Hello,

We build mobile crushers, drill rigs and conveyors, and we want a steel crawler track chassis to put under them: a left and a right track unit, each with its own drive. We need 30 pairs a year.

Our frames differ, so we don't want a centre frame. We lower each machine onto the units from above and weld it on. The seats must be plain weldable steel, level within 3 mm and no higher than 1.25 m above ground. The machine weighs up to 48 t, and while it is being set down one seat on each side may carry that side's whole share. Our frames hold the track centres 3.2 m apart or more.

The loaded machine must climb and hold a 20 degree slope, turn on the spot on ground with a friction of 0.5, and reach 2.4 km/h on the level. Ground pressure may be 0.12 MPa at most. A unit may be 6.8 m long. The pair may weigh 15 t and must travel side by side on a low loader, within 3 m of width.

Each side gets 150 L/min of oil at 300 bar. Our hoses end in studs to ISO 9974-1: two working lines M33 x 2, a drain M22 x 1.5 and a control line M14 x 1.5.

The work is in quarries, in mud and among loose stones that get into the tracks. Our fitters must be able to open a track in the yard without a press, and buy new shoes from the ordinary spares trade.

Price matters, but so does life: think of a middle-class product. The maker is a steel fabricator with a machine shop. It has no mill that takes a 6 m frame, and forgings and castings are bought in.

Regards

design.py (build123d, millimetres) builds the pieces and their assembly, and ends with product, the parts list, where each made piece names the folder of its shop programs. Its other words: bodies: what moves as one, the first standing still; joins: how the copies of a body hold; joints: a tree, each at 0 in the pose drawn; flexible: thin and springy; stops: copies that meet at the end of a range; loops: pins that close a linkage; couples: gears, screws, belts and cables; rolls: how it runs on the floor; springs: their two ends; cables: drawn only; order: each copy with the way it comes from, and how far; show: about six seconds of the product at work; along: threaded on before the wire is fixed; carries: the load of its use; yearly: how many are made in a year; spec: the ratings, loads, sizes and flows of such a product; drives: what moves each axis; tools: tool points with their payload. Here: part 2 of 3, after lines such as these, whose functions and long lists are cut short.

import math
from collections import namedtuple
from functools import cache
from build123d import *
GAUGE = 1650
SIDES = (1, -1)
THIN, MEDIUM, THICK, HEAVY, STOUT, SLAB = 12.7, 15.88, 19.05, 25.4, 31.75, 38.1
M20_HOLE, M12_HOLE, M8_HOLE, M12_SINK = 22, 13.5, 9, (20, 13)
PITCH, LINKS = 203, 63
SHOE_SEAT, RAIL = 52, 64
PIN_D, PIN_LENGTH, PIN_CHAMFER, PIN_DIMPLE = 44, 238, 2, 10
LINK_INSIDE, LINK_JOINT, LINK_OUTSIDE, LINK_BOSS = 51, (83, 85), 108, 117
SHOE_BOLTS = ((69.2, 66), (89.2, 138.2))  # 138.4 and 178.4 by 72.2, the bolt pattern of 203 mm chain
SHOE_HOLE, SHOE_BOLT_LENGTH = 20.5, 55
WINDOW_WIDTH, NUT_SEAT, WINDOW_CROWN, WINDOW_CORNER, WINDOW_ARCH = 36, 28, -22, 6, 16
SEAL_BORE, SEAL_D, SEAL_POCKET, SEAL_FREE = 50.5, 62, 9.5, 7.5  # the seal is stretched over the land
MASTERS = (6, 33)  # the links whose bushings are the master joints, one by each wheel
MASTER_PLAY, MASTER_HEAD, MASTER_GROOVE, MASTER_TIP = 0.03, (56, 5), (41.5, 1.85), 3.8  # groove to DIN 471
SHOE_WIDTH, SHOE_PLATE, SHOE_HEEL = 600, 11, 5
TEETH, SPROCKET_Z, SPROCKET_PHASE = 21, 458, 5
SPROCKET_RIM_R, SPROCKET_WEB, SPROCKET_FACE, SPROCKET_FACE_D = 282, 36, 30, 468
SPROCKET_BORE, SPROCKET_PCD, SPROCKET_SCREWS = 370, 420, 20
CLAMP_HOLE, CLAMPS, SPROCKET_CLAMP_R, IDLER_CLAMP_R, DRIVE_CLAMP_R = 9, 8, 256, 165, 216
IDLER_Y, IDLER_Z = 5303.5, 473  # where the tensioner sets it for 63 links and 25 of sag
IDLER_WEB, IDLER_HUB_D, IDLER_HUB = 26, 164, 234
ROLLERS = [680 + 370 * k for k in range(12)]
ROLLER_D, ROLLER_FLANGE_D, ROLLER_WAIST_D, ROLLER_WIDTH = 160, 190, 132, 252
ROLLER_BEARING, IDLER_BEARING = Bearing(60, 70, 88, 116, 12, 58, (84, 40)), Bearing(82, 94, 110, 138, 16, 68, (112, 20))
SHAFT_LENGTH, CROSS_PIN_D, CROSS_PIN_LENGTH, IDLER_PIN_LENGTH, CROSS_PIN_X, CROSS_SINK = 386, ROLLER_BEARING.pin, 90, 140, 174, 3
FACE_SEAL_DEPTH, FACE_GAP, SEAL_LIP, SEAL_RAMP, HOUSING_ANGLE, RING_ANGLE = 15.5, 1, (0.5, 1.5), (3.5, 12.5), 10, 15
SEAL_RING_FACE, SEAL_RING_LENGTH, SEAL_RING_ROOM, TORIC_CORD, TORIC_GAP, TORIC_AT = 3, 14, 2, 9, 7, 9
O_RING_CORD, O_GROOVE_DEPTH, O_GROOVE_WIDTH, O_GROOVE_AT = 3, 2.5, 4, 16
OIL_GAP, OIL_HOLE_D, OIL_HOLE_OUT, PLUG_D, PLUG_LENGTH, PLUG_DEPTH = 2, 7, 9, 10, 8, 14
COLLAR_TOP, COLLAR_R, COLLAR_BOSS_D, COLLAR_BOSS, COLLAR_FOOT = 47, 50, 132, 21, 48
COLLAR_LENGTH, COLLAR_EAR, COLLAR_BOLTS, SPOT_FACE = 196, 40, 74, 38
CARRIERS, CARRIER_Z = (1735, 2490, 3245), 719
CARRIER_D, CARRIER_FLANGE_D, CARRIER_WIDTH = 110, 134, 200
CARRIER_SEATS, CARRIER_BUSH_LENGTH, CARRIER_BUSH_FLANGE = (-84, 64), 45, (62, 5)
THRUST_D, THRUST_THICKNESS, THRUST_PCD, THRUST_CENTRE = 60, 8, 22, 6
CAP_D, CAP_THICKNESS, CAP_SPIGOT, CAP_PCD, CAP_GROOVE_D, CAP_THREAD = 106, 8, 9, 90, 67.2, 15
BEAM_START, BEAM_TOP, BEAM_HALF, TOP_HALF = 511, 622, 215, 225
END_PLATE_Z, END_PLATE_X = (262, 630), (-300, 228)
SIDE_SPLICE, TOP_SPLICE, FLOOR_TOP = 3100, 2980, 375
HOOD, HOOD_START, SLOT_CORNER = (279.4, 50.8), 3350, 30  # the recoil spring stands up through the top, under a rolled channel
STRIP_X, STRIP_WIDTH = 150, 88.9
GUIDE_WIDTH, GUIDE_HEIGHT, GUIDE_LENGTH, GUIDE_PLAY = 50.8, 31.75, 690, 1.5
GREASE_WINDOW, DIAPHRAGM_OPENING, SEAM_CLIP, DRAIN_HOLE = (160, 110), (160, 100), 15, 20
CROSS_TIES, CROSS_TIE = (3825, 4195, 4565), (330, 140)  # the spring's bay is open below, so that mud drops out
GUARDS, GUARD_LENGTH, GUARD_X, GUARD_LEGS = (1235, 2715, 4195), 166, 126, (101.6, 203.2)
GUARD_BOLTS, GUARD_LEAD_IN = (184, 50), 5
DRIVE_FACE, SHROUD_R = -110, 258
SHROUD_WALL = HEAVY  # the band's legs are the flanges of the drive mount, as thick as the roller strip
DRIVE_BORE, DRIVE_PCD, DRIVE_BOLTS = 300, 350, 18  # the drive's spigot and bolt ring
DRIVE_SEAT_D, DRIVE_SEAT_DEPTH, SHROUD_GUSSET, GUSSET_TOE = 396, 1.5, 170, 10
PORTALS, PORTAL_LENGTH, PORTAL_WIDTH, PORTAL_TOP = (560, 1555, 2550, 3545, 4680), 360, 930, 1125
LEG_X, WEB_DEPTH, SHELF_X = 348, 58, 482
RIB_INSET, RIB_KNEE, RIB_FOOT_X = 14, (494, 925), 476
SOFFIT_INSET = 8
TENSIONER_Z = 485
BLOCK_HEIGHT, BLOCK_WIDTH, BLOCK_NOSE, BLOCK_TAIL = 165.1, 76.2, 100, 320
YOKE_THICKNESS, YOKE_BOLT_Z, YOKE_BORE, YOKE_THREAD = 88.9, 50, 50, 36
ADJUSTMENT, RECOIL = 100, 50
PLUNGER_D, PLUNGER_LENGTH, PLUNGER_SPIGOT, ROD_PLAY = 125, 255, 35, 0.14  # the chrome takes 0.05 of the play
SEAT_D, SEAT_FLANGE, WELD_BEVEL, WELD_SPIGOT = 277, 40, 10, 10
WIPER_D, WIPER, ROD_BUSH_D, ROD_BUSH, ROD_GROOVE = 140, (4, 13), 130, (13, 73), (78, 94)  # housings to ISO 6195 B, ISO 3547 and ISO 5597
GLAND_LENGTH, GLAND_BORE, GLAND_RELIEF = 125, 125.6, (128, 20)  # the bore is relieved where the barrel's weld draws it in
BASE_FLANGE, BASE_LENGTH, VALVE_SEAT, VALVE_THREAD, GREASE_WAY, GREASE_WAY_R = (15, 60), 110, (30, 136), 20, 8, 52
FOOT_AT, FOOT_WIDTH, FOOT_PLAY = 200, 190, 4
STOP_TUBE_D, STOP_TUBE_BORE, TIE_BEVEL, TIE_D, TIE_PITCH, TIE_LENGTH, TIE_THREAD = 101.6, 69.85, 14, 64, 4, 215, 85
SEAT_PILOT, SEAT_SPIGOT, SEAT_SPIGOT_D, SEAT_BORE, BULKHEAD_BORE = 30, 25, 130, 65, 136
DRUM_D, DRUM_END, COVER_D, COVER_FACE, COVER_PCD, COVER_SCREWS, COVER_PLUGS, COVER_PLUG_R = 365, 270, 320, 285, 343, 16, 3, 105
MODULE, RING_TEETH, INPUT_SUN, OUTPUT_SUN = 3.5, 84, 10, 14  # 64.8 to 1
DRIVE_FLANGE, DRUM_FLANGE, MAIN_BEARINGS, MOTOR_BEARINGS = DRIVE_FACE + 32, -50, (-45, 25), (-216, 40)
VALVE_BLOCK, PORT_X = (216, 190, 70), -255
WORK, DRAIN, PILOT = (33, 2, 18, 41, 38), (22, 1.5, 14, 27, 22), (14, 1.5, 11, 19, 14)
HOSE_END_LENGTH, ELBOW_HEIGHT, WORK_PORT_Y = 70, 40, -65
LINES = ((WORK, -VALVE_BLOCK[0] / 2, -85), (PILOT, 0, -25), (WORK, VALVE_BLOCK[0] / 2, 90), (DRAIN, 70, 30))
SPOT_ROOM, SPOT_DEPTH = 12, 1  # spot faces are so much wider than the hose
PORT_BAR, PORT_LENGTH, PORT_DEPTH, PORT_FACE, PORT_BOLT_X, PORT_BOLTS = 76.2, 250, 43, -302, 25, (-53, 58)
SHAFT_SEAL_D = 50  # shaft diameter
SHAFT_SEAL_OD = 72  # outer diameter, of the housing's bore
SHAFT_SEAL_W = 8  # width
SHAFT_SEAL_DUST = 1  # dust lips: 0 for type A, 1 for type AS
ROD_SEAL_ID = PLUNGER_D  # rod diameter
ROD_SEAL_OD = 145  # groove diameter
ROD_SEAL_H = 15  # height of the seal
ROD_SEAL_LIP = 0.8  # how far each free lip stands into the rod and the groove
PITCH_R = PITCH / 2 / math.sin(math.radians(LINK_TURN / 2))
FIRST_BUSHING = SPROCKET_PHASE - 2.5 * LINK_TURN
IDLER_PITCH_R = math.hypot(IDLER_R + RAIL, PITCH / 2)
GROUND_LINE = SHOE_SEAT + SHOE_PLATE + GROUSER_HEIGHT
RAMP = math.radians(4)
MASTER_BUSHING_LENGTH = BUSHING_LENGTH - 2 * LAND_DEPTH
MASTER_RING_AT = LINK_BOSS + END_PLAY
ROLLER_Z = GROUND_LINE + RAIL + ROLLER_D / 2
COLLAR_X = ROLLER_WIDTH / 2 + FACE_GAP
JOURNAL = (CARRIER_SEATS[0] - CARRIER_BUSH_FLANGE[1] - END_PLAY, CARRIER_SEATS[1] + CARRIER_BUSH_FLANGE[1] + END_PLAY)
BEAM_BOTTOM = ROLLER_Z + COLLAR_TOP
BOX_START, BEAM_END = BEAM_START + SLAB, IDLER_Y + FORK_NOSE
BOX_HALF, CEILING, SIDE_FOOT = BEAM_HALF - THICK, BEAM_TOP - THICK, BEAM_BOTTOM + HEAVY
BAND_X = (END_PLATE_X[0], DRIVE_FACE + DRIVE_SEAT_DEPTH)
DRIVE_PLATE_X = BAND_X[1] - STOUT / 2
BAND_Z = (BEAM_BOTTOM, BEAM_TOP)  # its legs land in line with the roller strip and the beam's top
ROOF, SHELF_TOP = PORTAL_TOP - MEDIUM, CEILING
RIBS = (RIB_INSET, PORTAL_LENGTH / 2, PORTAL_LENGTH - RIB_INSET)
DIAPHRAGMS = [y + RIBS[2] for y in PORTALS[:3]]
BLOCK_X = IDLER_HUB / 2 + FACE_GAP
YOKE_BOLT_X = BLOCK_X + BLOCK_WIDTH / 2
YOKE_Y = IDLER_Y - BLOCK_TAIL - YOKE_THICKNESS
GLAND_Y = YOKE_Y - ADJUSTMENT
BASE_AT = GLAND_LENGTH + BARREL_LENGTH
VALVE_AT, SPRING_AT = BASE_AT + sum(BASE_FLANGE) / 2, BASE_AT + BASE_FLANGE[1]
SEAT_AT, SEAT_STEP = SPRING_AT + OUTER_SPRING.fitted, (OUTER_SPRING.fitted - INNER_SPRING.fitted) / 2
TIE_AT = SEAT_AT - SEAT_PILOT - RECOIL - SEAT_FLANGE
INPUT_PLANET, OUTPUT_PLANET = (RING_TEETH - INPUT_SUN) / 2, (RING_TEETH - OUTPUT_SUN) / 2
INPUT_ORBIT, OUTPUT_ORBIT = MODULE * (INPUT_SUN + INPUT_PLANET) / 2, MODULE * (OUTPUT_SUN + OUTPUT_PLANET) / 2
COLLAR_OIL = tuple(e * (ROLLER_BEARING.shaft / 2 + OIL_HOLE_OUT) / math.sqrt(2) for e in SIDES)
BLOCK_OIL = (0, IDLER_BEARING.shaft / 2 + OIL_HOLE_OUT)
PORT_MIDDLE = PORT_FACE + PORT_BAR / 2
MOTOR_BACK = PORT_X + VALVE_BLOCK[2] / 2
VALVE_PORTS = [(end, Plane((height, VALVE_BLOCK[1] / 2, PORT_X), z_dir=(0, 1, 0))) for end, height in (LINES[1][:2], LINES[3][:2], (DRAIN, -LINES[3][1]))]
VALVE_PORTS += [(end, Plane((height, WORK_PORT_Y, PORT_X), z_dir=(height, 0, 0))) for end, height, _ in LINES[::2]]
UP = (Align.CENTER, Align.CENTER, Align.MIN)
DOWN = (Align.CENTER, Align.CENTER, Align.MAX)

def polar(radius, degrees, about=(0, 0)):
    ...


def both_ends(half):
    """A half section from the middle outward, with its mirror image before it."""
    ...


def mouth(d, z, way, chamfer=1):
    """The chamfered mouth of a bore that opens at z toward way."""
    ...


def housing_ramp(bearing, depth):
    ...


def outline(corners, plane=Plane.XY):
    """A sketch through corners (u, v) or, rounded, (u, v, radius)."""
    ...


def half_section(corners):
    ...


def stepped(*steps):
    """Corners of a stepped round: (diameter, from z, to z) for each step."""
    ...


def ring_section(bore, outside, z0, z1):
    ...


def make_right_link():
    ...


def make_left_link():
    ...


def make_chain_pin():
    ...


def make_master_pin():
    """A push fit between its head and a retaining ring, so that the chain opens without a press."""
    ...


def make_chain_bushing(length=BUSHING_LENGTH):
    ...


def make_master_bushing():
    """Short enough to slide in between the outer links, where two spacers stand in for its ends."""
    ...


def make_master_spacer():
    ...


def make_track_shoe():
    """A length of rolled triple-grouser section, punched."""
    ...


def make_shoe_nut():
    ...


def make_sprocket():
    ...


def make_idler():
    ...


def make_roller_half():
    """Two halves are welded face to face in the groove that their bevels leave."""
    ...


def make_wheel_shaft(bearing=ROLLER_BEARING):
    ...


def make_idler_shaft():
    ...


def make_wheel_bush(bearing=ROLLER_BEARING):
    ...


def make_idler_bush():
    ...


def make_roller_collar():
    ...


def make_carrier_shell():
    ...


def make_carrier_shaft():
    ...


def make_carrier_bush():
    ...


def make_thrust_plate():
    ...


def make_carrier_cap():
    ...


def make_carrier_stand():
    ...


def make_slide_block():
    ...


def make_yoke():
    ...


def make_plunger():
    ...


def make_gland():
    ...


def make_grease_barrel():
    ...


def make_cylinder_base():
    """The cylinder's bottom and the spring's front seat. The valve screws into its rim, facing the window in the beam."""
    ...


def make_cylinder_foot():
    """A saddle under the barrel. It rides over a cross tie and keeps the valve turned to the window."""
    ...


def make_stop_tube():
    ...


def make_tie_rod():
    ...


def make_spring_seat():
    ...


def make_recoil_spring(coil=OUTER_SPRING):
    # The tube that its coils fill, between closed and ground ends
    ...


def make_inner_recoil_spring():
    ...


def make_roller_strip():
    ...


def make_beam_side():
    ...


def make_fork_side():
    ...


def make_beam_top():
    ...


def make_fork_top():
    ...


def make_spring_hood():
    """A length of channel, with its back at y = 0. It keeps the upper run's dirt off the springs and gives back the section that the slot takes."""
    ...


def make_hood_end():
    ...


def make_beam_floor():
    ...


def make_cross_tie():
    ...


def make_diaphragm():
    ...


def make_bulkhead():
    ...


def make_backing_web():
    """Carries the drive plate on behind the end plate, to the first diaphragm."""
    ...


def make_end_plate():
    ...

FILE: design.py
def shroud_slopes():
    """The angles at which the band leaves its round end for the end plate, above and below, with the lengths of its legs."""
    corners = [Vector(BEAM_START, z - SPROCKET_Z) for z in BAND_Z[::-1]]
    return [(math.degrees(math.atan2(c.Y, c.X) + e * math.acos(SHROUD_R / c.length)), math.sqrt(c.length ** 2 - SHROUD_R ** 2)) for e, c in zip(SIDES, corners)]


def shroud_outline(radius, beyond=0):
    (upper, upper_leg), (lower, lower_leg) = shroud_slopes()
    a, b = polar(radius, upper), polar(radius, lower)
    with BuildSketch() as sketch:
        with BuildLine():
            ThreePointArc(a, (-radius, 0), b)
            Polyline(b, polar(lower_leg + beyond, lower + 90, b), polar(upper_leg + beyond, upper - 90, a), a)
        make_face()
    return sketch.sketch


def make_drive_plate():
    seat = STOUT / 2 - DRIVE_SEAT_DEPTH
    with BuildPart() as plate:
        extrude(shroud_outline(SHROUD_R - SHROUD_WALL, SHROUD_WALL), STOUT / 2, both=True)
        split(bisect_by=Plane.YZ.offset(BEAM_START), keep=Keep.BOTTOM)
        revolve(half_section(both_ends([*mouth(DRIVE_BORE, seat, 1)[::-1], *stepped((DRIVE_SEAT_D, seat, STOUT)), (0, STOUT)])), Axis.Z, mode=Mode.SUBTRACT)
        with PolarLocations(DRIVE_PCD / 2, DRIVE_BOLTS, 90):
            Hole(M20_HOLE / 2)
        with PolarLocations(DRIVE_CLAMP_R, CLAMPS):
            Hole(CLAMP_HOLE / 2)
    return plate.part


def make_shroud_band():
    (upper, upper_leg), (lower, lower_leg) = shroud_slopes()
    radii = (SHROUD_R, SHROUD_R - SHROUD_WALL)
    with BuildPart() as band:
        with BuildSketch():
            with BuildLine():
                for r in radii:
                    ThreePointArc(polar(r, upper), (-r, 0), polar(r, lower))
                for angle, leg, turn in ((upper, upper_leg, -90), (lower, lower_leg, 90)):
                    outer, inner = (polar(r, angle) for r in radii)
                    Polyline(outer, polar(leg, angle + turn, outer), polar(leg, angle + turn, inner), inner)
            make_face()
        extrude(amount=(BAND_X[1] - BAND_X[0]) / 2, both=True)
    return band.part


def make_shroud_gusset():
    """Leads the load of a leg of the band, where it overhangs the beam, into the beam's top or the roller strip."""
    width = -END_PLATE_X[0] - STRIP_X - STRIP_WIDTH
    with BuildPart() as gusset:
        extrude(outline([(0, 0), (width, 0), (width, GUSSET_TOE), (GUSSET_TOE, SHROUD_GUSSET), (0, SHROUD_GUSSET)]), SHROUD_WALL / 2, both=True)
    return gusset.part


def make_guide_bar():
    with BuildPart() as bar:
        Box(GUIDE_WIDTH, GUIDE_LENGTH, GUIDE_HEIGHT)
    return bar.part


def make_chain_guard():
    """A length of rolled angle: the leg along x lies under the beam, the one along y hangs beside the pins' ends."""
    flange, web = GUARD_LEGS
    with BuildPart() as guard:
        extrude(outline([(0, 0), (flange, 0), (flange, HEAVY), (HEAVY, HEAVY), (HEAVY, web), (0, web)]), GUARD_LENGTH / 2, both=True)
        chamfer(guard.edges().filter_by(Axis.Y).group_by(Axis.X)[0], GUARD_LEAD_IN)
        with Locations(*(Plane.XZ * Pos(GUARD_BOLTS[0] - GUARD_X, e * GUARD_BOLTS[1]) for e in SIDES)):
            Hole(M20_HOLE / 2)
    return guard.part


def port_faces():
    """Two faces of the port block that meet at an edge; the x of each points away from that edge."""
    return [Plane((0, -PORT_BAR / 2, 0), (1, 0, 0), (0, -1, 0)), Plane((-PORT_BAR / 2, 0, 0), (0, 1, 0), (-1, 0, 0))]


def make_port_block():
    """Four elbows in one bar, from the motor's hoses to the host's. Both faces are drilled alike, so that it fits either unit."""
    with BuildPart() as block:
        Box(PORT_BAR, PORT_BAR, PORT_LENGTH)
        for face in port_faces():
            for (d, pitch, length, _, hose), _, height in LINES:
                with Locations(Pos(0, 0, height) * face.location):
                    Hole((d - pitch) / 2, PORT_DEPTH)
                    CounterBoreHole(d / 2, (hose + SPOT_ROOM) / 2, SPOT_DEPTH, length + 3)
            with Locations(*(Pos(0, 0, z) * face.location * Pos(PORT_BOLT_X, 0) for z in PORT_BOLTS)):
                CounterBoreHole(M12_HOLE / 2, M12_SINK[0] / 2, M12_SINK[1])
    return block.part


def make_portal_top():
    with BuildPart() as top:
        Box(PORTAL_WIDTH, PORTAL_LENGTH, MEDIUM)
    return top.part


def make_portal_web():
    with BuildPart() as web:
        Box(2 * LEG_X, WEB_DEPTH, MEDIUM)
    return web.part


def make_portal_soffit():
    """Closes the roof into a box between two webs; its clipped corners vent it."""
    with BuildPart() as soffit:
        Box(2 * LEG_X, RIBS[1] - RIBS[0] - MEDIUM, THIN)
        chamfer(soffit.edges().filter_by(Axis.Z), SEAM_CLIP)
    return soffit.part


def make_portal_leg():
    with BuildPart() as leg:
        Box(PORTAL_LENGTH, ROOF - SHELF_TOP, THICK)
    return leg.part


def make_portal_rib():
    back, height = LEG_X + THICK, ROOF - SHELF_TOP
    with BuildPart() as rib:
        extrude(outline([(0, 0), (RIB_FOOT_X - back, 0), (RIB_KNEE[0] - back, RIB_KNEE[1] - SHELF_TOP, 200), (PORTAL_WIDTH / 2 - back, height), (0, height)]), THIN / 2, both=True)
    return rib.part


def make_portal_shelf():
    with BuildPart() as shelf:
        Box(SHELF_X - BEAM_HALF, PORTAL_LENGTH, THICK)
    return shelf.part


def make_portal_gusset():
    reach, height = RIB_FOOT_X - BEAM_HALF, SHELF_TOP - THICK - SIDE_FOOT
    with BuildPart() as gusset:
        extrude(outline([(0, 0), (18, 0), (reach, height - 12), (reach, height), (0, height)]), THIN / 2, both=True)
    return gusset.part


# ---- Travel drive, bought complete; z points outboard. Gears stand at their pitch circles, simplified ----

def make_motor_housing():
    outside = stepped((270, -200, -138), (DRIVE_BORE - 0.1, -136, DRIVE_FACE), (390, DRIVE_FACE, DRIVE_FLANGE), (326, DRIVE_FLANGE, -66), (316, -66, -77), (240, -77, -45), (220, -45, 85))
    inside = stepped((46, 85, 67), (62, 67, 56), (75, 56, 40), (180, 40, -200))
    with BuildPart() as housing:
        revolve(half_section(outside + inside), Axis.Z)
        with PolarLocations(DRIVE_PCD / 2, DRIVE_BOLTS):
            Hole(10)
        # Dowels of the output carrier, and pivots of the swash plate
        add([make_output_carrier(), make_swash_plate()], mode=Mode.SUBTRACT)
    return housing.part


def make_valve_block():
    height, width, depth = VALVE_BLOCK
    with BuildPart() as block:
        with Locations((0, 0, PORT_X)):
            Box(*VALVE_BLOCK)
        chamfer(block.edges().group_by(Axis.Z)[0], 6)
        revolve(half_section([(0, MOTOR_BACK), *stepped((270, MOTOR_BACK, -200), (130, -200, -192), (75, -192, -216)), (0, -216)]), Axis.Z)
        back = Plane.XY.offset(MOTOR_BACK - depth)
        # Counterbalance spool with its end caps
        with Locations(back * Pos(0, 40, 6) * Rot(0, 90, 0)):
            Cylinder(20, height - 50)
        with BuildSketch(Plane.YZ), Locations((40, MOTOR_BACK - depth + 6)):
            RegularPolygon(17, 6)
        extrude(amount=height / 2 + 12, both=True)
        # Two relief cartridges
        with BuildSketch(Plane.XZ.offset(width / 2)), Locations((45, PORT_X), (-45, PORT_X)):
            RegularPolygon(19, 6)
        extrude(amount=34)
        # Screw heads and gauge plugs
        with BuildSketch(back):
            with Locations((0, 0), (50, -30), (-50, -30), *((e * 80, y) for e in SIDES for y in (-70, 74))):
                Circle(12)
                RegularPolygon(7, 6, mode=Mode.SUBTRACT)
        extrude(amount=-10)
        for (thread, _, length, _, _), port in VALVE_PORTS:
            with Locations(port):
                Cylinder(thread / 2, length + 5, align=DOWN, mode=Mode.SUBTRACT)
    return block.part


def make_motor_rotor():
    sun = MODULE * INPUT_SUN - 0.2
    with BuildPart() as rotor:
        revolve(half_section([(0, -215), *stepped((45, -215, -191.9), (140, -191.9, -70), (45, -70, 80), (28, 80, 188), (sun, 188, 244)), (0, 244)]), Axis.Z)
        with Locations((0, 0, -70)), PolarLocations(50, 9):
            Cylinder(14, 48, align=UP)
    return rotor.part


def make_swash_plate():
    with BuildPart() as plate:
        revolve(ring_section(56, 150, -30, 40), Axis.Z)
        split(bisect_by=Plane.XY.rotated((18, 0, 0)))
        with Locations((0, 0, 40)), PolarLocations(58, 2):
            Cylinder(8, 12, align=UP)
    return plate.part


def make_parking_brake():
    with BuildPart() as brake:
        revolve(ring_section(146, 180, -200, -100), Axis.Z)
        for z in range(-136, -100, 8):
            revolve(ring_section(140.4, 150, z, z + 4), Axis.Z)
    return brake.part


def make_drive_drum():
    seat = -SPROCKET_FACE / 2
    outside = stepped((326, -65, DRUM_FLANGE), (460, DRUM_FLANGE, seat), (SPROCKET_BORE - 0.1, seat, 18), (DRUM_D, 22, DRUM_END - 3))
    inside = stepped((328, DRUM_END, 258), (310, 258, 245), (MODULE * RING_TEETH, 245, 92), (300, 92, 25), (280, 25, -7), (300, -7, -54), (316, -54, -65))
    with BuildPart() as drum:
        revolve(half_section([*outside, (DRUM_D / 2 - 3, DRUM_END), *inside]), Axis.Z)
        with PolarLocations(SPROCKET_PCD / 2, SPROCKET_SCREWS):
            Hole(10)
        with Locations((0, 0, DRUM_END)), PolarLocations(COVER_PCD / 2, COVER_SCREWS):
            Hole(3, 16)
    return drum.part


def make_gearbox_cover():
    with BuildPart() as cover:
        revolve(half_section([(0, 244.5), *stepped((50, 244.5, 258), (328, 258, DRUM_END), (COVER_D, DRUM_END, COVER_FACE - 2)), (COVER_D / 2 - 2, COVER_FACE), (0, COVER_FACE)]), Axis.Z)
        with Locations((0, 0, COVER_FACE)), PolarLocations(COVER_PLUG_R, COVER_PLUGS, 0, 90 * COVER_PLUGS):
            CounterBoreHole(11, 16, 4)
    return cover.part


def make_cover_ring():
    with BuildPart() as ring:
        revolve(ring_section(COVER_D + 1, DRUM_D - 1, 0, 11), Axis.Z)
        chamfer(ring.edges().filter_by(GeomType.CIRCLE).group_by(SortBy.RADIUS)[-1], 2)
        with Locations((0, 0, 11)), PolarLocations(COVER_PCD / 2, COVER_SCREWS):
            CounterBoreHole(3.3, 5.5, 7)
    return ring.part


def make_output_carrier():
    with BuildPart() as carrier:
        revolve(ring_section(56, 240, 85, 99), Axis.Z)
        with Locations((0, 0, 85)), PolarLocations(84, 8):
            Cylinder(14, 28, align=DOWN)
        with Locations((0, 0, 99)), PolarLocations(OUTPUT_ORBIT, 3):
            Cylinder(30, 70, align=UP)
        revolve(ring_section(56, 240, 169, 175), Axis.Z)
    return carrier.part


def make_input_carrier():
    with BuildPart() as carrier:
        revolve(half_section(stepped((MODULE * OUTPUT_SUN - 0.2, 99, 175.2), (220, 175.2, 187.8), (28.1, 187.8, 99))), Axis.Z)
        with Locations((0, 0, 187.8)), PolarLocations(INPUT_ORBIT, 3):
            Cylinder(22.5, 48.2, align=UP)
        revolve(ring_section(56, 220, 236, 242), Axis.Z)
    return carrier.part


# ---- Standard parts ----

def make_ring(bore, outside, z0, z1):
    with BuildPart() as ring:
        revolve(ring_section(bore, outside, z0, z1), Axis.Z)
    return ring.part


def make_retaining_ring():
    with BuildPart() as ring:
        revolve(ring_section(MASTER_GROOVE[0], 51, 0, 1.75), Axis.Z)
        Box(PIN_D, 4, 4, align=(Align.MIN, Align.CENTER, Align.CENTER), mode=Mode.SUBTRACT)
    return ring.part


def make_o_ring(bore, cord=O_RING_CORD):
    with BuildPart() as ring:
        Torus((bore + cord) / 2, cord / 2)
    return ring.part


def toric_radius(bearing):
    return housing_ramp(bearing, TORIC_AT - FACE_GAP / 2) - TORIC_GAP / 2


def make_face_seal(bearing):
    """A lapped iron ring that floats on its toric, which bears on the ramp and presses the running face at z = 0 against its twin."""
    ramp = [(toric_radius(bearing) - TORIC_GAP / 2 - (z - TORIC_AT) * math.tan(math.radians(RING_ANGLE)), z) for z in (SEAL_RING_FACE, SEAL_RING_LENGTH)]
    flange, bore = (bearing.seal - 2 * SEAL_RING_ROOM, 0, SEAL_RING_FACE), (bearing.nose + 2 * SEAL_RING_ROOM, SEAL_RING_LENGTH, 0)
    with BuildPart() as seal:
        revolve(half_section(stepped(bore, flange) + ramp), Axis.Z)
    return seal.part


def make_wiper():
    """Its lip stands free in the open mouth of the gland."""
    rod, (front, back) = PLUNGER_D / 2, WIPER
    with BuildPart() as wiper:
        revolve(half_section([(WIPER_D / 2, front), (WIPER_D / 2, back), (rod + 1, back), (rod + 1, front + 2), (rod - 0.6, 1), (rod + 1, 1), (rod + 3, front)]), Axis.Z)
    return wiper.part


def make_shaft_seal_seal():
    r, h, w = SHAFT_SEAL_D / 2, (SHAFT_SEAL_OD - SHAFT_SEAL_D) / 2, SHAFT_SEAL_W  # h is the room between shaft and housing
    ring = [(0.93, 0), (1, 0.1), (1, 0.9), (0.93, 1), (0.76, 1), (0.72, 0.95), (0.72, 0.28)]
    # the lip touches the shaft at 0.72 of the width: steep (45 deg) on the oil side, shallow (25 deg) on the air side
    lip = [(0.3, 0.28), (0.25, 0.42), (0.3, 0.56), (0.3, 0.76), (0.36, 0.8), (0.36, 0.88), (0.3, 0.95), (0.23, 0.95), (0, 0.72), (0.205, 0.28), (0.22, 0)]
    with BuildPart() as seal:
        with BuildSketch(Plane.XZ):
            with BuildLine():
                Polyline(*[(r + a * h, b * w) for a, b in ring], *[(r + a * w, b * w) for a, b in lip], close=True)
            make_face()
            with Locations((r + 0.34 * w, 0.66 * w)):
                Circle(0.07 * w)  # the garter spring, in its groove, a little to the air side of the edge
            if SHAFT_SEAL_DUST:
                with BuildLine():
                    Polyline(*[(r + a * w, b * w) for a, b in [(0.25, 0.02), (0.25, 0.2), (0, 0.1), (0, 0.04)]], close=True)
                make_face()
        revolve(axis=Axis.Z)
    return seal.part


def make_rod_seal_seal():
    r, w = ROD_SEAL_ID / 2, (ROD_SEAL_OD - ROD_SEAL_ID) / 2
    m = r + w / 2
    with BuildPart() as seal:
        with BuildSketch(Plane.XZ):
            with BuildLine():  # heel, outer lip, the open U, inner lip; the flanks stand back behind the lips
                Polyline((m, 0.55 * ROD_SEAL_H), (m - 0.2 * w, ROD_SEAL_H), (r + 0.12 * w, ROD_SEAL_H), (r - ROD_SEAL_LIP, 0.82 * ROD_SEAL_H), (r + 0.05 * w, 0.4 * ROD_SEAL_H), (r + 0.02 * w, 0.06 * ROD_SEAL_H), (r + 0.07 * w, 0),
                         (r + 0.93 * w, 0), (r + 0.98 * w, 0.06 * ROD_SEAL_H), (r + 0.95 * w, 0.4 * ROD_SEAL_H), (r + w + ROD_SEAL_LIP, 0.82 * ROD_SEAL_H), (r + 0.88 * w, ROD_SEAL_H), (m + 0.2 * w, ROD_SEAL_H), (m, 0.55 * ROD_SEAL_H))
            make_face()
            fillet(vertices().sort_by(lambda v: abs(v.X - m) + abs(v.Z - 0.55 * ROD_SEAL_H))[0], 0.1 * w)
        revolve(axis=Axis.Z)
    return seal.part


def make_hex_bolt(length, d=20, flats=30, head=12.5):
    with BuildPart() as bolt:
        with BuildSketch():
            RegularPolygon(flats / 2, 6, major_radius=False)
        extrude(amount=head)
        revolve(half_section([(flats / 2 - 1, head), (flats, head), (flats, head - flats / 3)]), Axis.Z, mode=Mode.SUBTRACT)
        Cylinder(d / 2, length, align=DOWN)
    return bolt.part


def make_socket_screw(d, length, head_d, head, key):
    """A cap screw or a screw plug; a taper plug has no head."""
    with BuildPart() as screw:
        Cylinder(d / 2, length, align=DOWN)
        if head:
            Cylinder(head_d / 2, head, align=UP)
        with BuildSketch(Plane.XY.offset(head)):
            RegularPolygon(key / 2, 6, major_radius=False)
        extrude(amount=-0.55 * d, mode=Mode.SUBTRACT)
    return screw.part


def make_tie_nut():
    with BuildPart() as nut:
        with BuildSketch():
            RegularPolygon(47.5, 6, major_radius=False)
        extrude(amount=51)
        Cylinder(45, TIE_D, align=UP)
        Hole(TIE_D / 2)
    return nut.part


def make_grease_valve():
    with BuildPart() as valve:
        with BuildSketch():
            RegularPolygon(12, 6, major_radius=False, rotation=30)
        extrude(amount=20)
        Cylinder(8, 16, align=DOWN)
        # DIN 71412 head, which a socket passes over
        revolve(half_section([(0, 20), (4, 20), (4, 25), (2.3, 26), (3.25, 29), (2, 32), (0, 32)]), Axis.Z)
    return valve.part


def make_hose_end(thread, pitch, length, flats, hose):
    with BuildPart() as end:
        with BuildSketch():
            RegularPolygon(flats / 2, 6, major_radius=False)
        extrude(amount=14)
        Cylinder(thread / 2, length, align=DOWN)
        Cylinder(hose / 2 + 1, HOSE_END_LENGTH, align=UP)
        Hole(thread / 2 - 4)
    return end.part


def make_hose_elbow(thread, pitch, length, flats, hose):
    """Its stud is tightened with the hose held toward +y."""
    with BuildPart() as elbow:
        with BuildSketch():
            RegularPolygon(flats / 2, 6, major_radius=False)
        extrude(amount=14)
        Cylinder(thread / 2, length, align=DOWN)
        Cylinder(hose / 2 + 2, ELBOW_HEIGHT + hose / 2 + 3, align=UP)
        with Locations(Pos(0, 0, ELBOW_HEIGHT) * Rot(-90, 0, 0)):
            Cylinder(hose / 2 + 1, HOSE_END_LENGTH, align=UP)
            Cylinder(thread / 2 - 5, HOSE_END_LENGTH, align=UP, mode=Mode.SUBTRACT)
        Hole(thread / 2 - 4, ELBOW_HEIGHT + thread / 2 - 3)
    return elbow.part


# ---- The run of the chain ----

def pin_path(s, sag):
    """(y, z) at s along the line of the pins: up round the sprocket, over the carriers, down round the idler and back along the ground."""
    wrap = math.pi - RAMP
    if s < PITCH_R * wrap:
        angle = RAMP + s / PITCH_R
        return -PITCH_R * math.sin(angle), SPROCKET_Z - PITCH_R * math.cos(angle)
    y = s - PITCH_R * wrap
    if y < IDLER_Y:
        level = CARRIER_Z + CARRIER_D / 2 + RAIL
        rests = [(0, SPROCKET_Z + PITCH_R), *((c + e * PITCH, level) for c in CARRIERS for e in (-1, 1)), (IDLER_Y, IDLER_Z + IDLER_PITCH_R)]
        for (y0, z0), (y1, z1) in zip(rests[::2], rests[1::2]):
            if y0 <= y <= y1:
                level = z0 + (z1 - z0) * (y - y0) / (y1 - y0) - sag * (y - y0) * (y1 - y)
        wheels = [z + math.sqrt(r * r - (y - at) ** 2) for at, z, r in ((0, SPROCKET_Z, PITCH_R), (IDLER_Y, IDLER_Z, IDLER_PITCH_R)) if abs(y - at) < r]
        return y, max([level, *wheels])
    angle = (y - IDLER_Y) / IDLER_PITCH_R
    if angle < wrap:
        return IDLER_Y + IDLER_PITCH_R * math.sin(angle), IDLER_Z + IDLER_PITCH_R * math.cos(angle)
    y = IDLER_Y + IDLER_PITCH_R * (math.sin(wrap) + wrap - angle)
    start = -PITCH_R * math.sin(RAMP)
    if y < start:
        return pin_path(start - y, sag)
    ramps = [z - r / math.cos(RAMP) - run * math.tan(RAMP) for run, z, r in ((y, SPROCKET_Z, PITCH_R), (IDLER_Y - y, IDLER_Z, IDLER_PITCH_R))]
    return y, max(GROUND_LINE, *ramps)


@cache
def chain_run(turn=0):
    """(y, z, heading) of each link's bushing with the sprocket turned forward by so many degrees. The upper run sags until the chain closes."""
    taut, slack = 0, 2e-4
    for _ in range(24):
        sag = (taut + slack) / 2
        s = PITCH_R * (math.radians(90 + FIRST_BUSHING + turn) - RAMP)
        pins = [pin_path(s, sag)]
        while len(pins) < LINKS:
            while abs(short := PITCH - math.dist(pin_path(s, sag), pins[-1])) > 1e-7:
                s += short
            pins.append(pin_path(s, sag))
        taut, slack = (sag, slack) if math.dist(pins[-1], pins[0]) < PITCH else (taut, sag)
    return [(*a, math.degrees(math.atan2(b[1] - a[1], b[0] - a[0]))) for a, b in zip(pins, pins[1:] + pins[:1])]


def bends(turn=0):
    """The angle of each link to the one before it; the first is taken to the sprocket that carries it."""
    headings = [-turn, *(heading for _, _, heading in chain_run(turn))]
    return [b - a if k == 0 else (b - a + 180) % 360 - 180 for k, (a, b) in enumerate(zip(headings, headings[1:]))]


# ---- Places. s is the unit, and x counts outboard in it ----

def at(s, x, y, z):
    return Pos(s * (GAUGE / 2 + x), y, z)


def axle(s, x, y, z, e=1):
    """Own z along the axle, pointing outboard (e = 1) or inboard; x counts that way too."""
    return at(s, e * x, y, z) * Rot(0, 90 * s * e, 0)


def across(s, x, y, z, e=1):
    """Upright across the track, own x pointing outboard (e = 1) or inboard."""
    return at(s, e * x, y, z) * Plane((0, 0, 0), (s * e, 0, 0), (0, -s * e, 0)).location


def along(s, x, y, z):
    return at(s, x, y, z) * Plane.YZ.location


def facing(s, x, y, z, e=1):
    """Upright along the track, own z pointing outboard (e = 1) or inboard."""
    return at(s, e * x, y, z) * Plane((0, 0, 0), (0, s * e, 0), (s * e, 0, 0)).location


def lying(s, y, z):
    return at(s, 0, y, z) * Rot(0, 0, 90)


def tensioner(s, back):
    return at(s, 0, GLAND_Y - back, TENSIONER_Z) * Rot(90, 0, 0)


def drive(s, x=0):
    return axle(s, x, 0, SPROCKET_Z)


def drum(s, x=0):
    return drive(s, x) * Rot(0, 0, -s * FIRST_BUSHING)


def circle_of(radius, count, step=None):
    return [Rot(0, 0, k * (step or 360 / count)) * Pos(radius, 0, 0) for k in range(count)]


def hose_ends(s, line):
    """Where a line's two ends screw in: the valve block and the port block."""
    size, height, place = line
    y, turn = (WORK_PORT_Y, Rot(0, 0 if height > 0 else 180, 0)) if size == WORK else (VALVE_BLOCK[1] / 2, Rot(-90, 0, 0))
    motor = at(s, PORT_X, y, SPROCKET_Z + height) * turn
    return [motor, at(s, PORT_MIDDLE, BEAM_START - PORT_BAR + SPOT_DEPTH, SPROCKET_Z + place) * Rot(90, 0, 0)]


def seal_places(ends):
    return [end * Pos(0, 0, FACE_GAP / 2) * turn for end in ends for turn in (OVER, Location())]


OVER = Rot(180, 0, 0)
LINK_PLACES = [at(s, 0, y, z) * Rot(heading, 0, 0) for s in SIDES for y, z, heading in chain_run()]
BOLT_PLACES = [place * Pos(e * x, y) for place in LINK_PLACES for e in SIDES for x, y in SHOE_BOLTS]
JOINT_PLACES, MASTER_PLACES = ([place * Rot(0, 90, 0) for k, place in enumerate(LINK_PLACES) if (k % LINKS in MASTERS) == master] for master in (False, True))
ROLLER_ENDS = [axle(s, ROLLER_WIDTH / 2, y, ROLLER_Z, e) for s in SIDES for y in ROLLERS for e in SIDES]
IDLER_ENDS = [axle(s, IDLER_HUB / 2, IDLER_Y, IDLER_Z, e) for s in SIDES for e in SIDES]

COLLAR_PLACES = [facing(s, COLLAR_X, y, ROLLER_Z, e) for s in SIDES for y in ROLLERS for e in SIDES]
BLOCK_PLACES = [axle(s, BLOCK_X, IDLER_Y, IDLER_Z, e) for s in SIDES for e in SIDES]
CARRIER_PLACES = [axle(s, 0, y, CARRIER_Z) for s in SIDES for y in CARRIERS]
LEGS = [(s, y, e) for s in SIDES for y in PORTALS for e in SIDES]

if __name__ == "__main__":
    right_link, left_link, chain_pin, chain_bushing, shoe = make_right_link(), make_left_link(), make_chain_pin(), make_chain_bushing(), make_track_shoe()
    chain_seal, shoe_bolt, shoe_nut = make_ring(SEAL_BORE, SEAL_D, -SEAL_FREE, 0), make_hex_bolt(SHOE_BOLT_LENGTH), make_shoe_nut()
    sprocket, idler, roller_half, wheel_shaft, wheel_bush, collar = make_sprocket(), make_idler(), make_roller_half(), make_wheel_shaft(), make_wheel_bush(), make_roller_collar()
    master_pin, master_bushing, master_spacer, master_ring = make_master_pin(), make_master_bushing(), make_master_spacer(), make_retaining_ring()
    idler_shaft, idler_bush, idler_o_ring = make_idler_shaft(), make_idler_bush(), make_o_ring(81)
    idler_pin = make_ring(10, IDLER_BEARING.pin, -IDLER_PIN_LENGTH / 2, IDLER_PIN_LENGTH / 2)
    face_seal, idler_seal = make_face_seal(ROLLER_BEARING), make_face_seal(IDLER_BEARING)
    toric, idler_toric = (make_o_ring(2 * toric_radius(bearing) - TORIC_CORD, TORIC_CORD) for bearing in (ROLLER_BEARING, IDLER_BEARING))
    shaft_o_ring, oil_plug = make_o_ring(59), make_socket_screw(PLUG_D, PLUG_LENGTH, 0, 0, 5)
    cross_pin = make_ring(7, CROSS_PIN_D, -CROSS_PIN_LENGTH / 2, CROSS_PIN_LENGTH / 2)
    carrier_shell, carrier_shaft, carrier_bush, carrier_cap, stand = make_carrier_shell(), make_carrier_shaft(), make_carrier_bush(), make_carrier_cap(), make_carrier_stand()
    thrust_plate, lip_seal, cap_o_ring = make_thrust_plate(), make_shaft_seal_seal(), make_o_ring(67)
    block, yoke, plunger, gland, barrel, tie_rod = make_slide_block(), make_yoke(), make_plunger(), make_gland(), make_grease_barrel(), make_tie_rod()
    seat, spring, tie_nut, grease_valve = make_spring_seat(), make_recoil_spring(), make_tie_nut(), make_grease_valve()
    base, foot, stop_tube, inner_spring = make_cylinder_base(), make_cylinder_foot(), make_stop_tube(), make_inner_recoil_spring()
    rod_seal, wiper, rod_bush = make_rod_seal_seal(), make_wiper(), make_ring(PLUNGER_D, ROD_BUSH_D, *ROD_BUSH)
    strip, side, fork_side, beam_top, fork_top = make_roller_strip(), make_beam_side(), make_fork_side(), make_beam_top(), make_fork_top()
    floor, diaphragm, bulkhead, end_plate, drive_plate, band = make_beam_floor(), make_diaphragm(), make_bulkhead(), make_end_plate(), make_drive_plate(), make_shroud_band()
    guide, guard, port_block, hood, hood_end = make_guide_bar(), make_chain_guard(), make_port_block(), make_spring_hood(), make_hood_end()
    backing_web, shroud_gusset, cross_tie, soffit = make_backing_web(), make_shroud_gusset(), make_cross_tie(), make_portal_soffit()
    top, web, leg, rib, shelf, gusset = make_portal_top(), make_portal_web(), make_portal_leg(), make_portal_rib(), make_portal_shelf(), make_portal_gusset()
    housing, valve_block, rotor, swash, brake = make_motor_housing(), make_valve_block(), make_motor_rotor(), make_swash_plate(), make_parking_brake()
    drive_drum, cover, cover_ring, output_carrier, input_carrier = make_drive_drum(), make_gearbox_cover(), make_cover_ring(), make_output_carrier(), make_input_carrier()
    output_planet, input_planet = make_ring(60.1, MODULE * OUTPUT_PLANET - 0.2, 99.2, 168.8), make_ring(45.1, MODULE * INPUT_PLANET - 0.2, 188, 235.8)
    inner_race, outer_race, ring_nut, drum_seal = make_ring(220, 259.9, 0, 38), make_ring(260, 300, 0, 38), make_ring(220, 256, 63, 83), make_ring(290, 316, 0, 11.5)
    motor_bearing, motor_seal = make_ring(45.05, 75, 0, 16), make_ring(45, 62, 59, 67)
    cover_screw, cap_screw, sprocket_screw = make_socket_screw(6, 16, 10, 6, 5), make_socket_screw(8, 20, 13, 8, 6), make_socket_screw(20, 60, 30, 20, 17)
    drive_plug, port_bolt = make_socket_screw(22, 14, 27, 4, 10), make_socket_screw(12, 80, 18, 12, 10)
    collar_bolt, guard_bolt, drive_bolt, yoke_bolt = (make_hex_bolt(length) for length in (65, 50, 60, 120))
    work_end, drain_end, pilot_end = (make_hose_end(*size) for size in (WORK, DRAIN, PILOT))
    work_elbow = make_hose_elbow(*WORK)

    assembly = Compound(children=[
        *[along(s, e * (BEAM_HALF - THICK / 2), BOX_START, SIDE_FOOT) * side for s in SIDES for e in SIDES],  # Beam side
        *[along(s, e * (BEAM_HALF - THICK / 2), SIDE_SPLICE, SIDE_FOOT) * fork_side for s in SIDES for e in SIDES],  # Fork side
        *[at(s, e * STRIP_X, BOX_START, BEAM_BOTTOM + HEAVY / 2) * Plane((0, 0, 0), (0, 1, 0), (0, 0, -s * e)).location * strip for s in SIDES for e in SIDES],  # Roller strip
        *[lying(s, BOX_START, FLOOR_TOP - THIN / 2) * floor for s in SIDES],  # Beam floor
        *[at(s, 0, y, SIDE_FOOT + THIN / 2) * cross_tie for s in SIDES for y in CROSS_TIES],  # Cross tie
        *[lying(s, BOX_START, BEAM_TOP - THICK / 2) * beam_top for s in SIDES],  # Beam top
        *[lying(s, TOP_SPLICE, BEAM_TOP - THICK / 2) * fork_top for s in SIDES],  # Fork top
        *[at(s, 0, HOOD_START, BEAM_TOP + HOOD[1]) * Rot(-90, 0, 0) * hood for s in SIDES],  # Spring hood
        *[across(s, 0, HOOD_START - THIN / 2, BEAM_TOP + HOOD[1] / 2) * hood_end for s in SIDES],  # Hood end
        *[across(s, 0, y, (FLOOR_TOP + CEILING) / 2) * diaphragm for s in SIDES for y in DIAPHRAGMS],  # Diaphragm
        *[along(s, DRIVE_PLATE_X, BOX_START, FLOOR_TOP) * backing_web for s in SIDES],  # Backing web
        *[tensioner(s, SEAT_AT + SEAT_FLANGE + SLAB / 2) * bulkhead for s in SIDES],  # Bulkhead
        *[at(s, e * (BOX_HALF - GUIDE_WIDTH / 2), BEAM_END - GUIDE_LENGTH / 2, IDLER_Z + v * ((BLOCK_HEIGHT + GUIDE_HEIGHT) / 2 + GUIDE_PLAY)) * guide
          for s in SIDES for e in SIDES for v in SIDES],  # Guide bar
        *[across(s, 0, BEAM_START + SLAB / 2, SPROCKET_Z) * end_plate for s in SIDES],  # End plate
        *[along(s, DRIVE_PLATE_X, 0, SPROCKET_Z) * drive_plate for s in SIDES],  # Drive plate
        *[along(s, sum(BAND_X) / 2, 0, SPROCKET_Z) * band for s in SIDES],  # Shroud band
        *[at(s, -x, BOX_START, z + SHROUD_WALL / 2) * Rot(0, 90 + 90 * s, 0) * shroud_gusset for s in SIDES for x, z in ((TOP_HALF, CEILING), (STRIP_X + STRIP_WIDTH, BEAM_BOTTOM))],  # Shroud gusset
        *[facing(s, -CROSS_PIN_X, y, CARRIER_Z) * stand for s in SIDES for y in CARRIERS],  # Carrier stand
        *[across(s, BEAM_HALF, y + dy, SIDE_FOOT, e) * gusset for s, y, e in LEGS for dy in RIBS],  # Portal gusset
        *[at(s, e * (BEAM_HALF + SHELF_X) / 2, y + PORTAL_LENGTH / 2, SHELF_TOP - THICK / 2) * shelf for s, y, e in LEGS],  # Portal shelf
        *[along(s, e * (LEG_X + THICK / 2), y + PORTAL_LENGTH / 2, (SHELF_TOP + ROOF) / 2) * leg for s, y, e in LEGS],  # Portal leg
        *[across(s, LEG_X + THICK, y + dy, SHELF_TOP, e) * rib for s, y, e in LEGS for dy in RIBS],  # Portal rib
        *[across(s, 0, y + dy, ROOF - WEB_DEPTH / 2) * web for s in SIDES for y in PORTALS for dy in RIBS],  # Portal web
        *[at(s, 0, y + (dy + RIBS[1]) / 2, ROOF - WEB_DEPTH + SOFFIT_INSET + THIN / 2) * soffit for s in SIDES for y in PORTALS for dy in RIBS[::2]],  # Portal soffit
        *[at(s, 0, y + PORTAL_LENGTH / 2, PORTAL_TOP - MEDIUM / 2) * top for s in SIDES for y in PORTALS],  # Portal top
        *[at(s, e * GUARD_X, y, BEAM_BOTTOM) * Rot(0, 0, 90 - 90 * s * e) * Rot(-90, 0, 0) * guard for s in SIDES for y in GUARDS for e in SIDES],  # Chain guard
        *[at(s, e * GUARD_BOLTS[0], y + v * GUARD_BOLTS[1], BEAM_BOTTOM - HEAVY) * OVER * guard_bolt for s in SIDES for y in GUARDS for e in SIDES for v in SIDES],  # Guard bolt

        *[axle(s, 0, y, ROLLER_Z, e) * roller_half for s in SIDES for y in ROLLERS for e in SIDES],  # Roller half
        *[axle(s, 0, IDLER_Y, IDLER_Z) * idler for s in SIDES],  # Idler
        *[axle(s, 0, y, ROLLER_Z) * wheel_shaft for s in SIDES for y in ROLLERS],  # Wheel shaft
        *[end * Pos(0, 0, -FACE_SEAL_DEPTH) * wheel_bush for end in ROLLER_ENDS],  # Wheel bush
        *[place * face_seal for place in seal_places(ROLLER_ENDS)],  # Face seal ring
        *[place * Pos(0, 0, TORIC_AT) * toric for place in seal_places(ROLLER_ENDS)],  # Face seal toric
        *[end * Pos(0, 0, FACE_GAP + O_GROOVE_AT) * shaft_o_ring for end in ROLLER_ENDS],  # Shaft O-ring
        *[axle(s, 0, IDLER_Y, IDLER_Z) * idler_shaft for s in SIDES],  # Idler shaft
        *[end * Pos(0, 0, -FACE_SEAL_DEPTH) * idler_bush for end in IDLER_ENDS],  # Idler bush
        *[place * idler_seal for place in seal_places(IDLER_ENDS)],  # Idler face seal ring
        *[place * Pos(0, 0, TORIC_AT) * idler_toric for place in seal_places(IDLER_ENDS)],  # Idler face seal toric
        *[end * Pos(0, 0, FACE_GAP + O_GROOVE_AT) * idler_o_ring for end in IDLER_ENDS],  # Idler O-ring
        *[at(s, e * CROSS_PIN_X, IDLER_Y, IDLER_Z) * idler_pin for s in SIDES for e in SIDES],  # Idler cross pin
        *[at(s, e * CROSS_PIN_X, y, ROLLER_Z) * cross_pin for s in SIDES for y in ROLLERS for e in SIDES],  # Cross pin
        *[at(s, -CROSS_PIN_X, y, CARRIER_Z) * Rot(90, 0, 0) * cross_pin for s in SIDES for y in CARRIERS],  # Cross pin
        *[place * collar for place in COLLAR_PLACES],  # Roller collar
        *[at(s, e * CROSS_PIN_X, y + v * COLLAR_BOLTS, BEAM_BOTTOM - COLLAR_EAR) * OVER * collar_bolt for s in SIDES for y in ROLLERS for e in SIDES for v in SIDES],  # Collar bolt
        *[place * Pos(*COLLAR_OIL, COLLAR_BOSS + COLLAR_FOOT) * oil_plug for place in COLLAR_PLACES],  # Oil plug
        *[place * Pos(*BLOCK_OIL, BLOCK_WIDTH) * oil_plug for place in BLOCK_PLACES],  # Oil plug
        *[place * Pos(0, 0, CARRIER_WIDTH / 2 + CAP_THICKNESS) * oil_plug for place in CARRIER_PLACES],  # Oil plug

        *[place * carrier_shell for place in CARRIER_PLACES],  # Carrier shell
        *[place * carrier_shaft for place in CARRIER_PLACES],  # Carrier shaft
        *[place * end * carrier_bush for place in CARRIER_PLACES for end in (Pos(0, 0, CARRIER_SEATS[1]), Pos(0, 0, CARRIER_SEATS[0]) * OVER)],  # Carrier bush
        *[place * Pos(0, 0, -CARRIER_WIDTH / 2) * lip_seal for place in CARRIER_PLACES],  # Carrier lip seal
        *[place * Pos(0, 0, JOURNAL[1]) * thrust_plate for place in CARRIER_PLACES],  # Thrust plate
        *[place * hole * Pos(0, 0, JOURNAL[1] + THRUST_THICKNESS) * cap_screw for place in CARRIER_PLACES for hole in circle_of(THRUST_PCD / 2, 3)],  # Thrust screw
        *[place * Pos(0, 0, CARRIER_WIDTH / 2) * carrier_cap for place in CARRIER_PLACES],  # Carrier cap
        *[place * Pos(0, 0, (CARRIER_WIDTH - CAP_SPIGOT) / 2) * cap_o_ring for place in CARRIER_PLACES],  # Cap O-ring
        *[place * hole * Pos(0, 0, CARRIER_WIDTH / 2 + CAP_THICKNESS) * cap_screw for place in CARRIER_PLACES for hole in circle_of(CAP_PCD / 2, 4)],  # Cap screw

        *[place * block for place in BLOCK_PLACES],  # Slide block
        *[at(s, 0, YOKE_Y, IDLER_Z) * Rot(90, 0, 0) * yoke for s in SIDES],  # Yoke
        *[at(s, e * YOKE_BOLT_X, YOKE_Y, IDLER_Z + v * YOKE_BOLT_Z) * Rot(90, 0, 0) * yoke_bolt for s in SIDES for e in SIDES for v in SIDES],  # Yoke bolt
        *[tensioner(s, -ADJUSTMENT) * plunger for s in SIDES],  # Plunger
        *[tensioner(s, 0) * gland for s in SIDES],  # Gland
        *[tensioner(s, (sum(ROD_GROOVE) - ROD_SEAL_H) / 2) * rod_seal for s in SIDES],  # Rod seal
        *[tensioner(s, 0) * wiper for s in SIDES],  # Wiper
        *[tensioner(s, GLAND_LENGTH) * barrel for s in SIDES],  # Grease barrel
        *[tensioner(s, 0) * rod_bush for s in SIDES],  # Rod bush
        *[tensioner(s, FOOT_AT) * foot for s in SIDES],  # Cylinder foot
        *[tensioner(s, BASE_AT) * Rot(0, 0, 90 - 90 * s) * base for s in SIDES],  # Cylinder base
        *[tensioner(s, BASE_AT + BASE_LENGTH) * stop_tube for s in SIDES],  # Stop tube
        *[tensioner(s, TIE_AT) * tie_rod for s in SIDES],  # Tie rod
        *[tensioner(s, SPRING_AT) * spring for s in SIDES],  # Recoil spring
        *[tensioner(s, SPRING_AT + SEAT_STEP) * inner_spring for s in SIDES],  # Inner recoil spring
        *[tensioner(s, SEAT_AT) * seat for s in SIDES],  # Spring seat
        *[tensioner(s, SEAT_AT + SEAT_FLANGE + SEAT_SPIGOT) * tie_nut for s in SIDES],  # Tie nut
        *[axle(s, VALVE_SEAT[1], GLAND_Y - VALVE_AT, TENSIONER_Z) * grease_valve for s in SIDES],  # Grease valve

        *[drive(s) * housing for s in SIDES],  # Motor housing
        *[drive(s) * valve_block for s in SIDES],  # Valve block
        *[drive(s) * rotor for s in SIDES],  # Motor rotor
        *[drive(s) * swash for s in SIDES],  # Swash plate
        *[drive(s) * brake for s in SIDES],  # Parking brake
        *[drive(s, x) * motor_bearing for s in SIDES for x in MOTOR_BEARINGS],  # Motor bearing
        *[drive(s) * motor_seal for s in SIDES],  # Motor shaft seal
        *[drive(s, x) * inner_race for s in SIDES for x in MAIN_BEARINGS],  # Main bearing inner ring
        *[drive(s, x) * outer_race for s in SIDES for x in MAIN_BEARINGS],  # Main bearing outer ring
        *[drive(s) * ring_nut for s in SIDES],  # Ring nut
        *[drive(s, -65.5) * OVER * drum_seal for s in SIDES],  # Housing face seal
        *[drive(s, -65.5) * drum_seal for s in SIDES],  # Drum face seal
        *[drive(s) * output_carrier for s in SIDES],  # Output carrier
        *[drive(s) * pin * output_planet for s in SIDES for pin in circle_of(OUTPUT_ORBIT, 3)],  # Output planet
        *[drive(s) * input_carrier for s in SIDES],  # Input carrier
        *[drive(s) * pin * input_planet for s in SIDES for pin in circle_of(INPUT_ORBIT, 3)],  # Input planet
        *[drum(s) * drive_drum for s in SIDES],  # Drive drum
        *[drive(s) * Rot(0, 0, 225 + 45 * s) * cover for s in SIDES],  # Gearbox cover
        *[drum(s, DRUM_END) * cover_ring for s in SIDES],  # Cover ring
        *[drum(s, DRUM_END + 4) * hole * cover_screw for s in SIDES for hole in circle_of(COVER_PCD / 2, COVER_SCREWS)],  # Cover screw
        *[drive(s, COVER_FACE - 4) * Rot(0, 0, 225 + 45 * s) * hole * drive_plug for s in SIDES for hole in circle_of(COVER_PLUG_R, COVER_PLUGS, 90)],  # Gear oil plug
        *[at(s, PORT_X, VALVE_BLOCK[1] / 2, SPROCKET_Z - LINES[3][1]) * Rot(-90, 0, 0) * drive_plug for s in SIDES],  # Drain plug
        *[drive(s, 2 * DRIVE_PLATE_X - DRIVE_FACE) * hole * OVER * drive_bolt for s in SIDES for hole in circle_of(DRIVE_PCD / 2, DRIVE_BOLTS)],  # Drive bolt
        *[drum(s) * sprocket for s in SIDES],  # Sprocket
        *[drum(s, SPROCKET_FACE / 2) * hole * sprocket_screw for s in SIDES for hole in circle_of(SPROCKET_PCD / 2, SPROCKET_SCREWS)],  # Sprocket screw

        *[at(s, PORT_MIDDLE, BEAM_START - PORT_BAR / 2, SPROCKET_Z) * Rot(0, 0, 45 - 45 * s) * port_block for s in SIDES],  # Port block
        *[at(s, PORT_MIDDLE + PORT_BOLT_X, BEAM_START - PORT_BAR + M12_SINK[1], SPROCKET_Z + z) * Rot(90, 0, 0) * port_bolt for s in SIDES for z in PORT_BOLTS],  # Port bolt
        *[hose_ends(s, line)[0] * work_elbow for s in SIDES for line in LINES[::2]],  # Working hose elbow
        *[hose_ends(s, line)[1] * work_end for s in SIDES for line in LINES[::2]],  # Working hose end
        *[place * pilot_end for s in SIDES for place in hose_ends(s, LINES[1])],  # Pilot hose end
        *[place * drain_end for s in SIDES for place in hose_ends(s, LINES[3])],  # Drain hose end

        *[place * right_link for place in LINK_PLACES],  # Right chain link
        *[place * left_link for place in LINK_PLACES],  # Left chain link
        *[place * chain_bushing for place in JOINT_PLACES],  # Chain bushing
        *[place * chain_pin for place in JOINT_PLACES],  # Chain pin
        *[place * master_bushing for place in MASTER_PLACES],  # Master bushing
        *[place * turn * Pos(0, 0, MASTER_BUSHING_LENGTH / 2) * master_spacer for place in MASTER_PLACES for turn in (Location(), OVER)],  # Master spacer
        *[place * master_pin for place in MASTER_PLACES],  # Master pin
        *[place * Pos(0, 0, MASTER_RING_AT) * master_ring for place in MASTER_PLACES],  # Master pin circlip
        *[place * Pos(e * (LINK_JOINT[1] + SEAL_POCKET), PITCH) * Rot(0, 90 * e, 0) * chain_seal for place in LINK_PLACES for e in SIDES],  # Chain seal
        *[place * shoe for place in LINK_PLACES],  # Track shoe
        *[place * Pos(0, 0, SHOE_SEAT + SHOE_PLATE) * shoe_bolt for place in BOLT_PLACES],  # Shoe bolt
        *[place * Pos(0, 0, NUT_SEAT) * shoe_nut for place in BOLT_PLACES],  # Shoe nut
    ])


# ---- The product: u counts the units, 0 the right and 1 the left ----

def some(piece, count, k):
    """The k-th set of so many copies."""
    return [f"{piece}-{count * k + n + 1}" for n in range(count)]


def one(piece, k):
    return f"{piece}-{k + 1}"


def each(k, *pieces):
    return [one(piece, k) for piece in pieces]


def put(copies, way, travel):
    return {"put": [copies] if isinstance(copies, str) else copies, "from": way, "travel": travel}


def aside(name, first, steps, **way):
    """Built on the bench, beginning with first, then brought to its place."""
    return [{"group": name, "steps": [{"put": [first]}, *steps]}, {"put": ["@" + name], **way}]


def hinge(name, on, s, y, z, **more):
    joints.append({"name": name, "type": "hinge", "on": on, "moves": name, "at": [s * GAUGE / 2, y, z], "axis": [1, 0, 0], **more})


def join(how, copy, *others):
    joins.extend([copy, other, how] for other in others)


ABOVE, BELOW, AHEAD, BEHIND = [0, 0, 1], [0, 0, -1], [0, 1, 0], [0, -1, 0]
bodies = {"frame": ["Beam side-1"]}  # two separate frames, which only the host joins into one body
joins, joints, loops, couples, stops, springs, drives, cables = [], [], [], [], [], [], [], []


def weld_frame(u, s):
    """MAG fillet welds, on a jig that holds the roller strips flat and a gauge between the guide bars.

    The splices, and the roots of drive plate, shroud band and shroud gussets, are welded right through.
    Cut edges that stay open are broken 0.5 with a hand grinder before the frame is blasted and painted.
    """
    sides, forks, strips, ties = some("Beam side", 2, u), some("Fork side", 2, u), some("Roller strip", 2, u), some("Cross tie", len(CROSS_TIES), u)
    floor, beam_top, fork_top, bulkhead, backing = each(u, "Beam floor", "Beam top", "Fork top", "Bulkhead", "Backing web")
    end, plate, band, hood, hood_end = each(u, "End plate", "Drive plate", "Shroud band", "Spring hood", "Hood end")
    walls, stands = some("Diaphragm", len(DIAPHRAGMS), u), some("Carrier stand", 3, u)
    toes = some("Shroud gusset", 2, u)
    join("weld", floor, *sides, *forks, *walls, bulkhead, backing)
    join("weld", beam_top, *sides, fork_top, *walls, backing, *stands[:2])
    join("weld", fork_top, *forks, *sides, hood, hood_end, stands[2])
    join("weld", hood, hood_end)
    join("weld", end, *sides, *strips, floor, beam_top, backing, plate, band)
    join("weld", plate, band)
    join("weld", toes[0], end, beam_top)
    join("weld", toes[1], end, strips[1])
    join("weld", bulkhead, *forks, *strips, fork_top)
    join("weld", backing, walls[0])
    join("weld", sides[1], *walls)
    steps = [put(floor, ABOVE, 50), put([*walls, bulkhead], ABOVE, 300), put(backing, ABOVE, 300), put(end, BEHIND, 50)]
    for n, e in enumerate(SIDES):
        guides = some("Guide bar", 2, 2 * u + n)
        join("weld", forks[n], sides[n], *guides)
        join("weld", strips[n], sides[n], forks[n], *ties)
        steps += [put(forks[n], [s * e, 0, 0], 50), put(guides, AHEAD, GUIDE_LENGTH + 20)]
    # The outboard side closes the box, when all seams inside it are laid
    steps += [put(fork_top, ABOVE, 50), put(beam_top, ABOVE, 50), put(sides[1], [-s, 0, 0], 120), put(sides[0], [s, 0, 0], 50), put(strips, BELOW, 50),
              {"put": ties, "path": [[0, 0, 140], [0, 1800, 0]]}, *aside(f"drive mount {u + 1}", plate, [put(band, [-s, 0, 0], 220)], path=[[0, -50, 0]]),
              put(toes, [-s, 0, 0], 100), put([*stands, hood], ABOVE, 50), put(hood_end, ABOVE, 60)]
    for p, y in enumerate(PORTALS, len(PORTALS) * u):
        top, webs, soffits = one("Portal top", p), some("Portal web", 3, p), some("Portal soffit", 2, p)
        join("weld", top, *webs)
        for k, soffit in enumerate(soffits):
            join("weld", soffit, *webs[k:k + 2])
        for n, e in enumerate(SIDES):
            wall = (sides if y < SIDE_SPLICE else forks)[n]
            (shelf, leg), gussets, ribs = each(2 * p + n, "Portal shelf", "Portal leg"), some("Portal gusset", 3, 2 * p + n), some("Portal rib", 3, 2 * p + n)
            join("weld", wall, shelf, *gussets)
            join("weld", shelf, leg, *gussets, *ribs)
            join("weld", leg, top, *ribs, *webs, *soffits)
            join("weld", top, *ribs)
            steps += [put(part, [s * e, 0, 0], 300) for part in (gussets, shelf, leg, ribs)]
        steps += [put(webs, ABOVE, 80), put(top, ABOVE, 50), put(soffits, BELOW, 50)]
    return steps


ROLLER_PARTS = ("Wheel shaft", "Wheel bush", "Shaft O-ring", "Cross pin", "Face seal toric", "Face seal ring")
IDLER_PARTS = ("Idler shaft", "Idler bush", "Idler O-ring", "Idler cross pin", "Idler face seal toric", "Idler face seal ring")


def build_wheel(parts, w, s, hubs, holders, plugs):
    """Bushes, seals and shaft of a bottom roller or an idler. Gives what turns, what stands, and the steps on the bench."""
    shaft = one(parts[0], w)
    turning, standing, steps, closing = [*hubs], [shaft, *holders], [], []
    for n, (e, plug) in enumerate(zip(SIDES, plugs)):
        bush, o_ring, pin = each(2 * w + n, *parts[1:4])
        seal, mate = (each(4 * w + 2 * n + k, *parts[4:]) for k in range(2))
        out, back = [s * e, 0, 0], [-s * e, 0, 0]
        join("press", hubs[-n], bush, seal[0])
        join("press", holders[n], pin, mate[0])
        for pair in ((shaft, pin), seal, mate):
            join("press", *pair)
        turning += [bush, *seal]
        standing += [*mate, o_ring, pin, plug]
        steps += [put(bush, out, 90), *(put(part, out, 30) for part in seal)]
        closing += [*aside(f"{holders[n]} with its seals", holders[n], [put(part, back, 30) for part in (o_ring, *mate)], path=[[90 * s * e, 0, 0]]),
                    put(pin, ABOVE, 130), put(plug, out, 20)]
    return turning, standing, [*steps, put(shaft, [s, 0, 0], SHAFT_LENGTH), *closing]
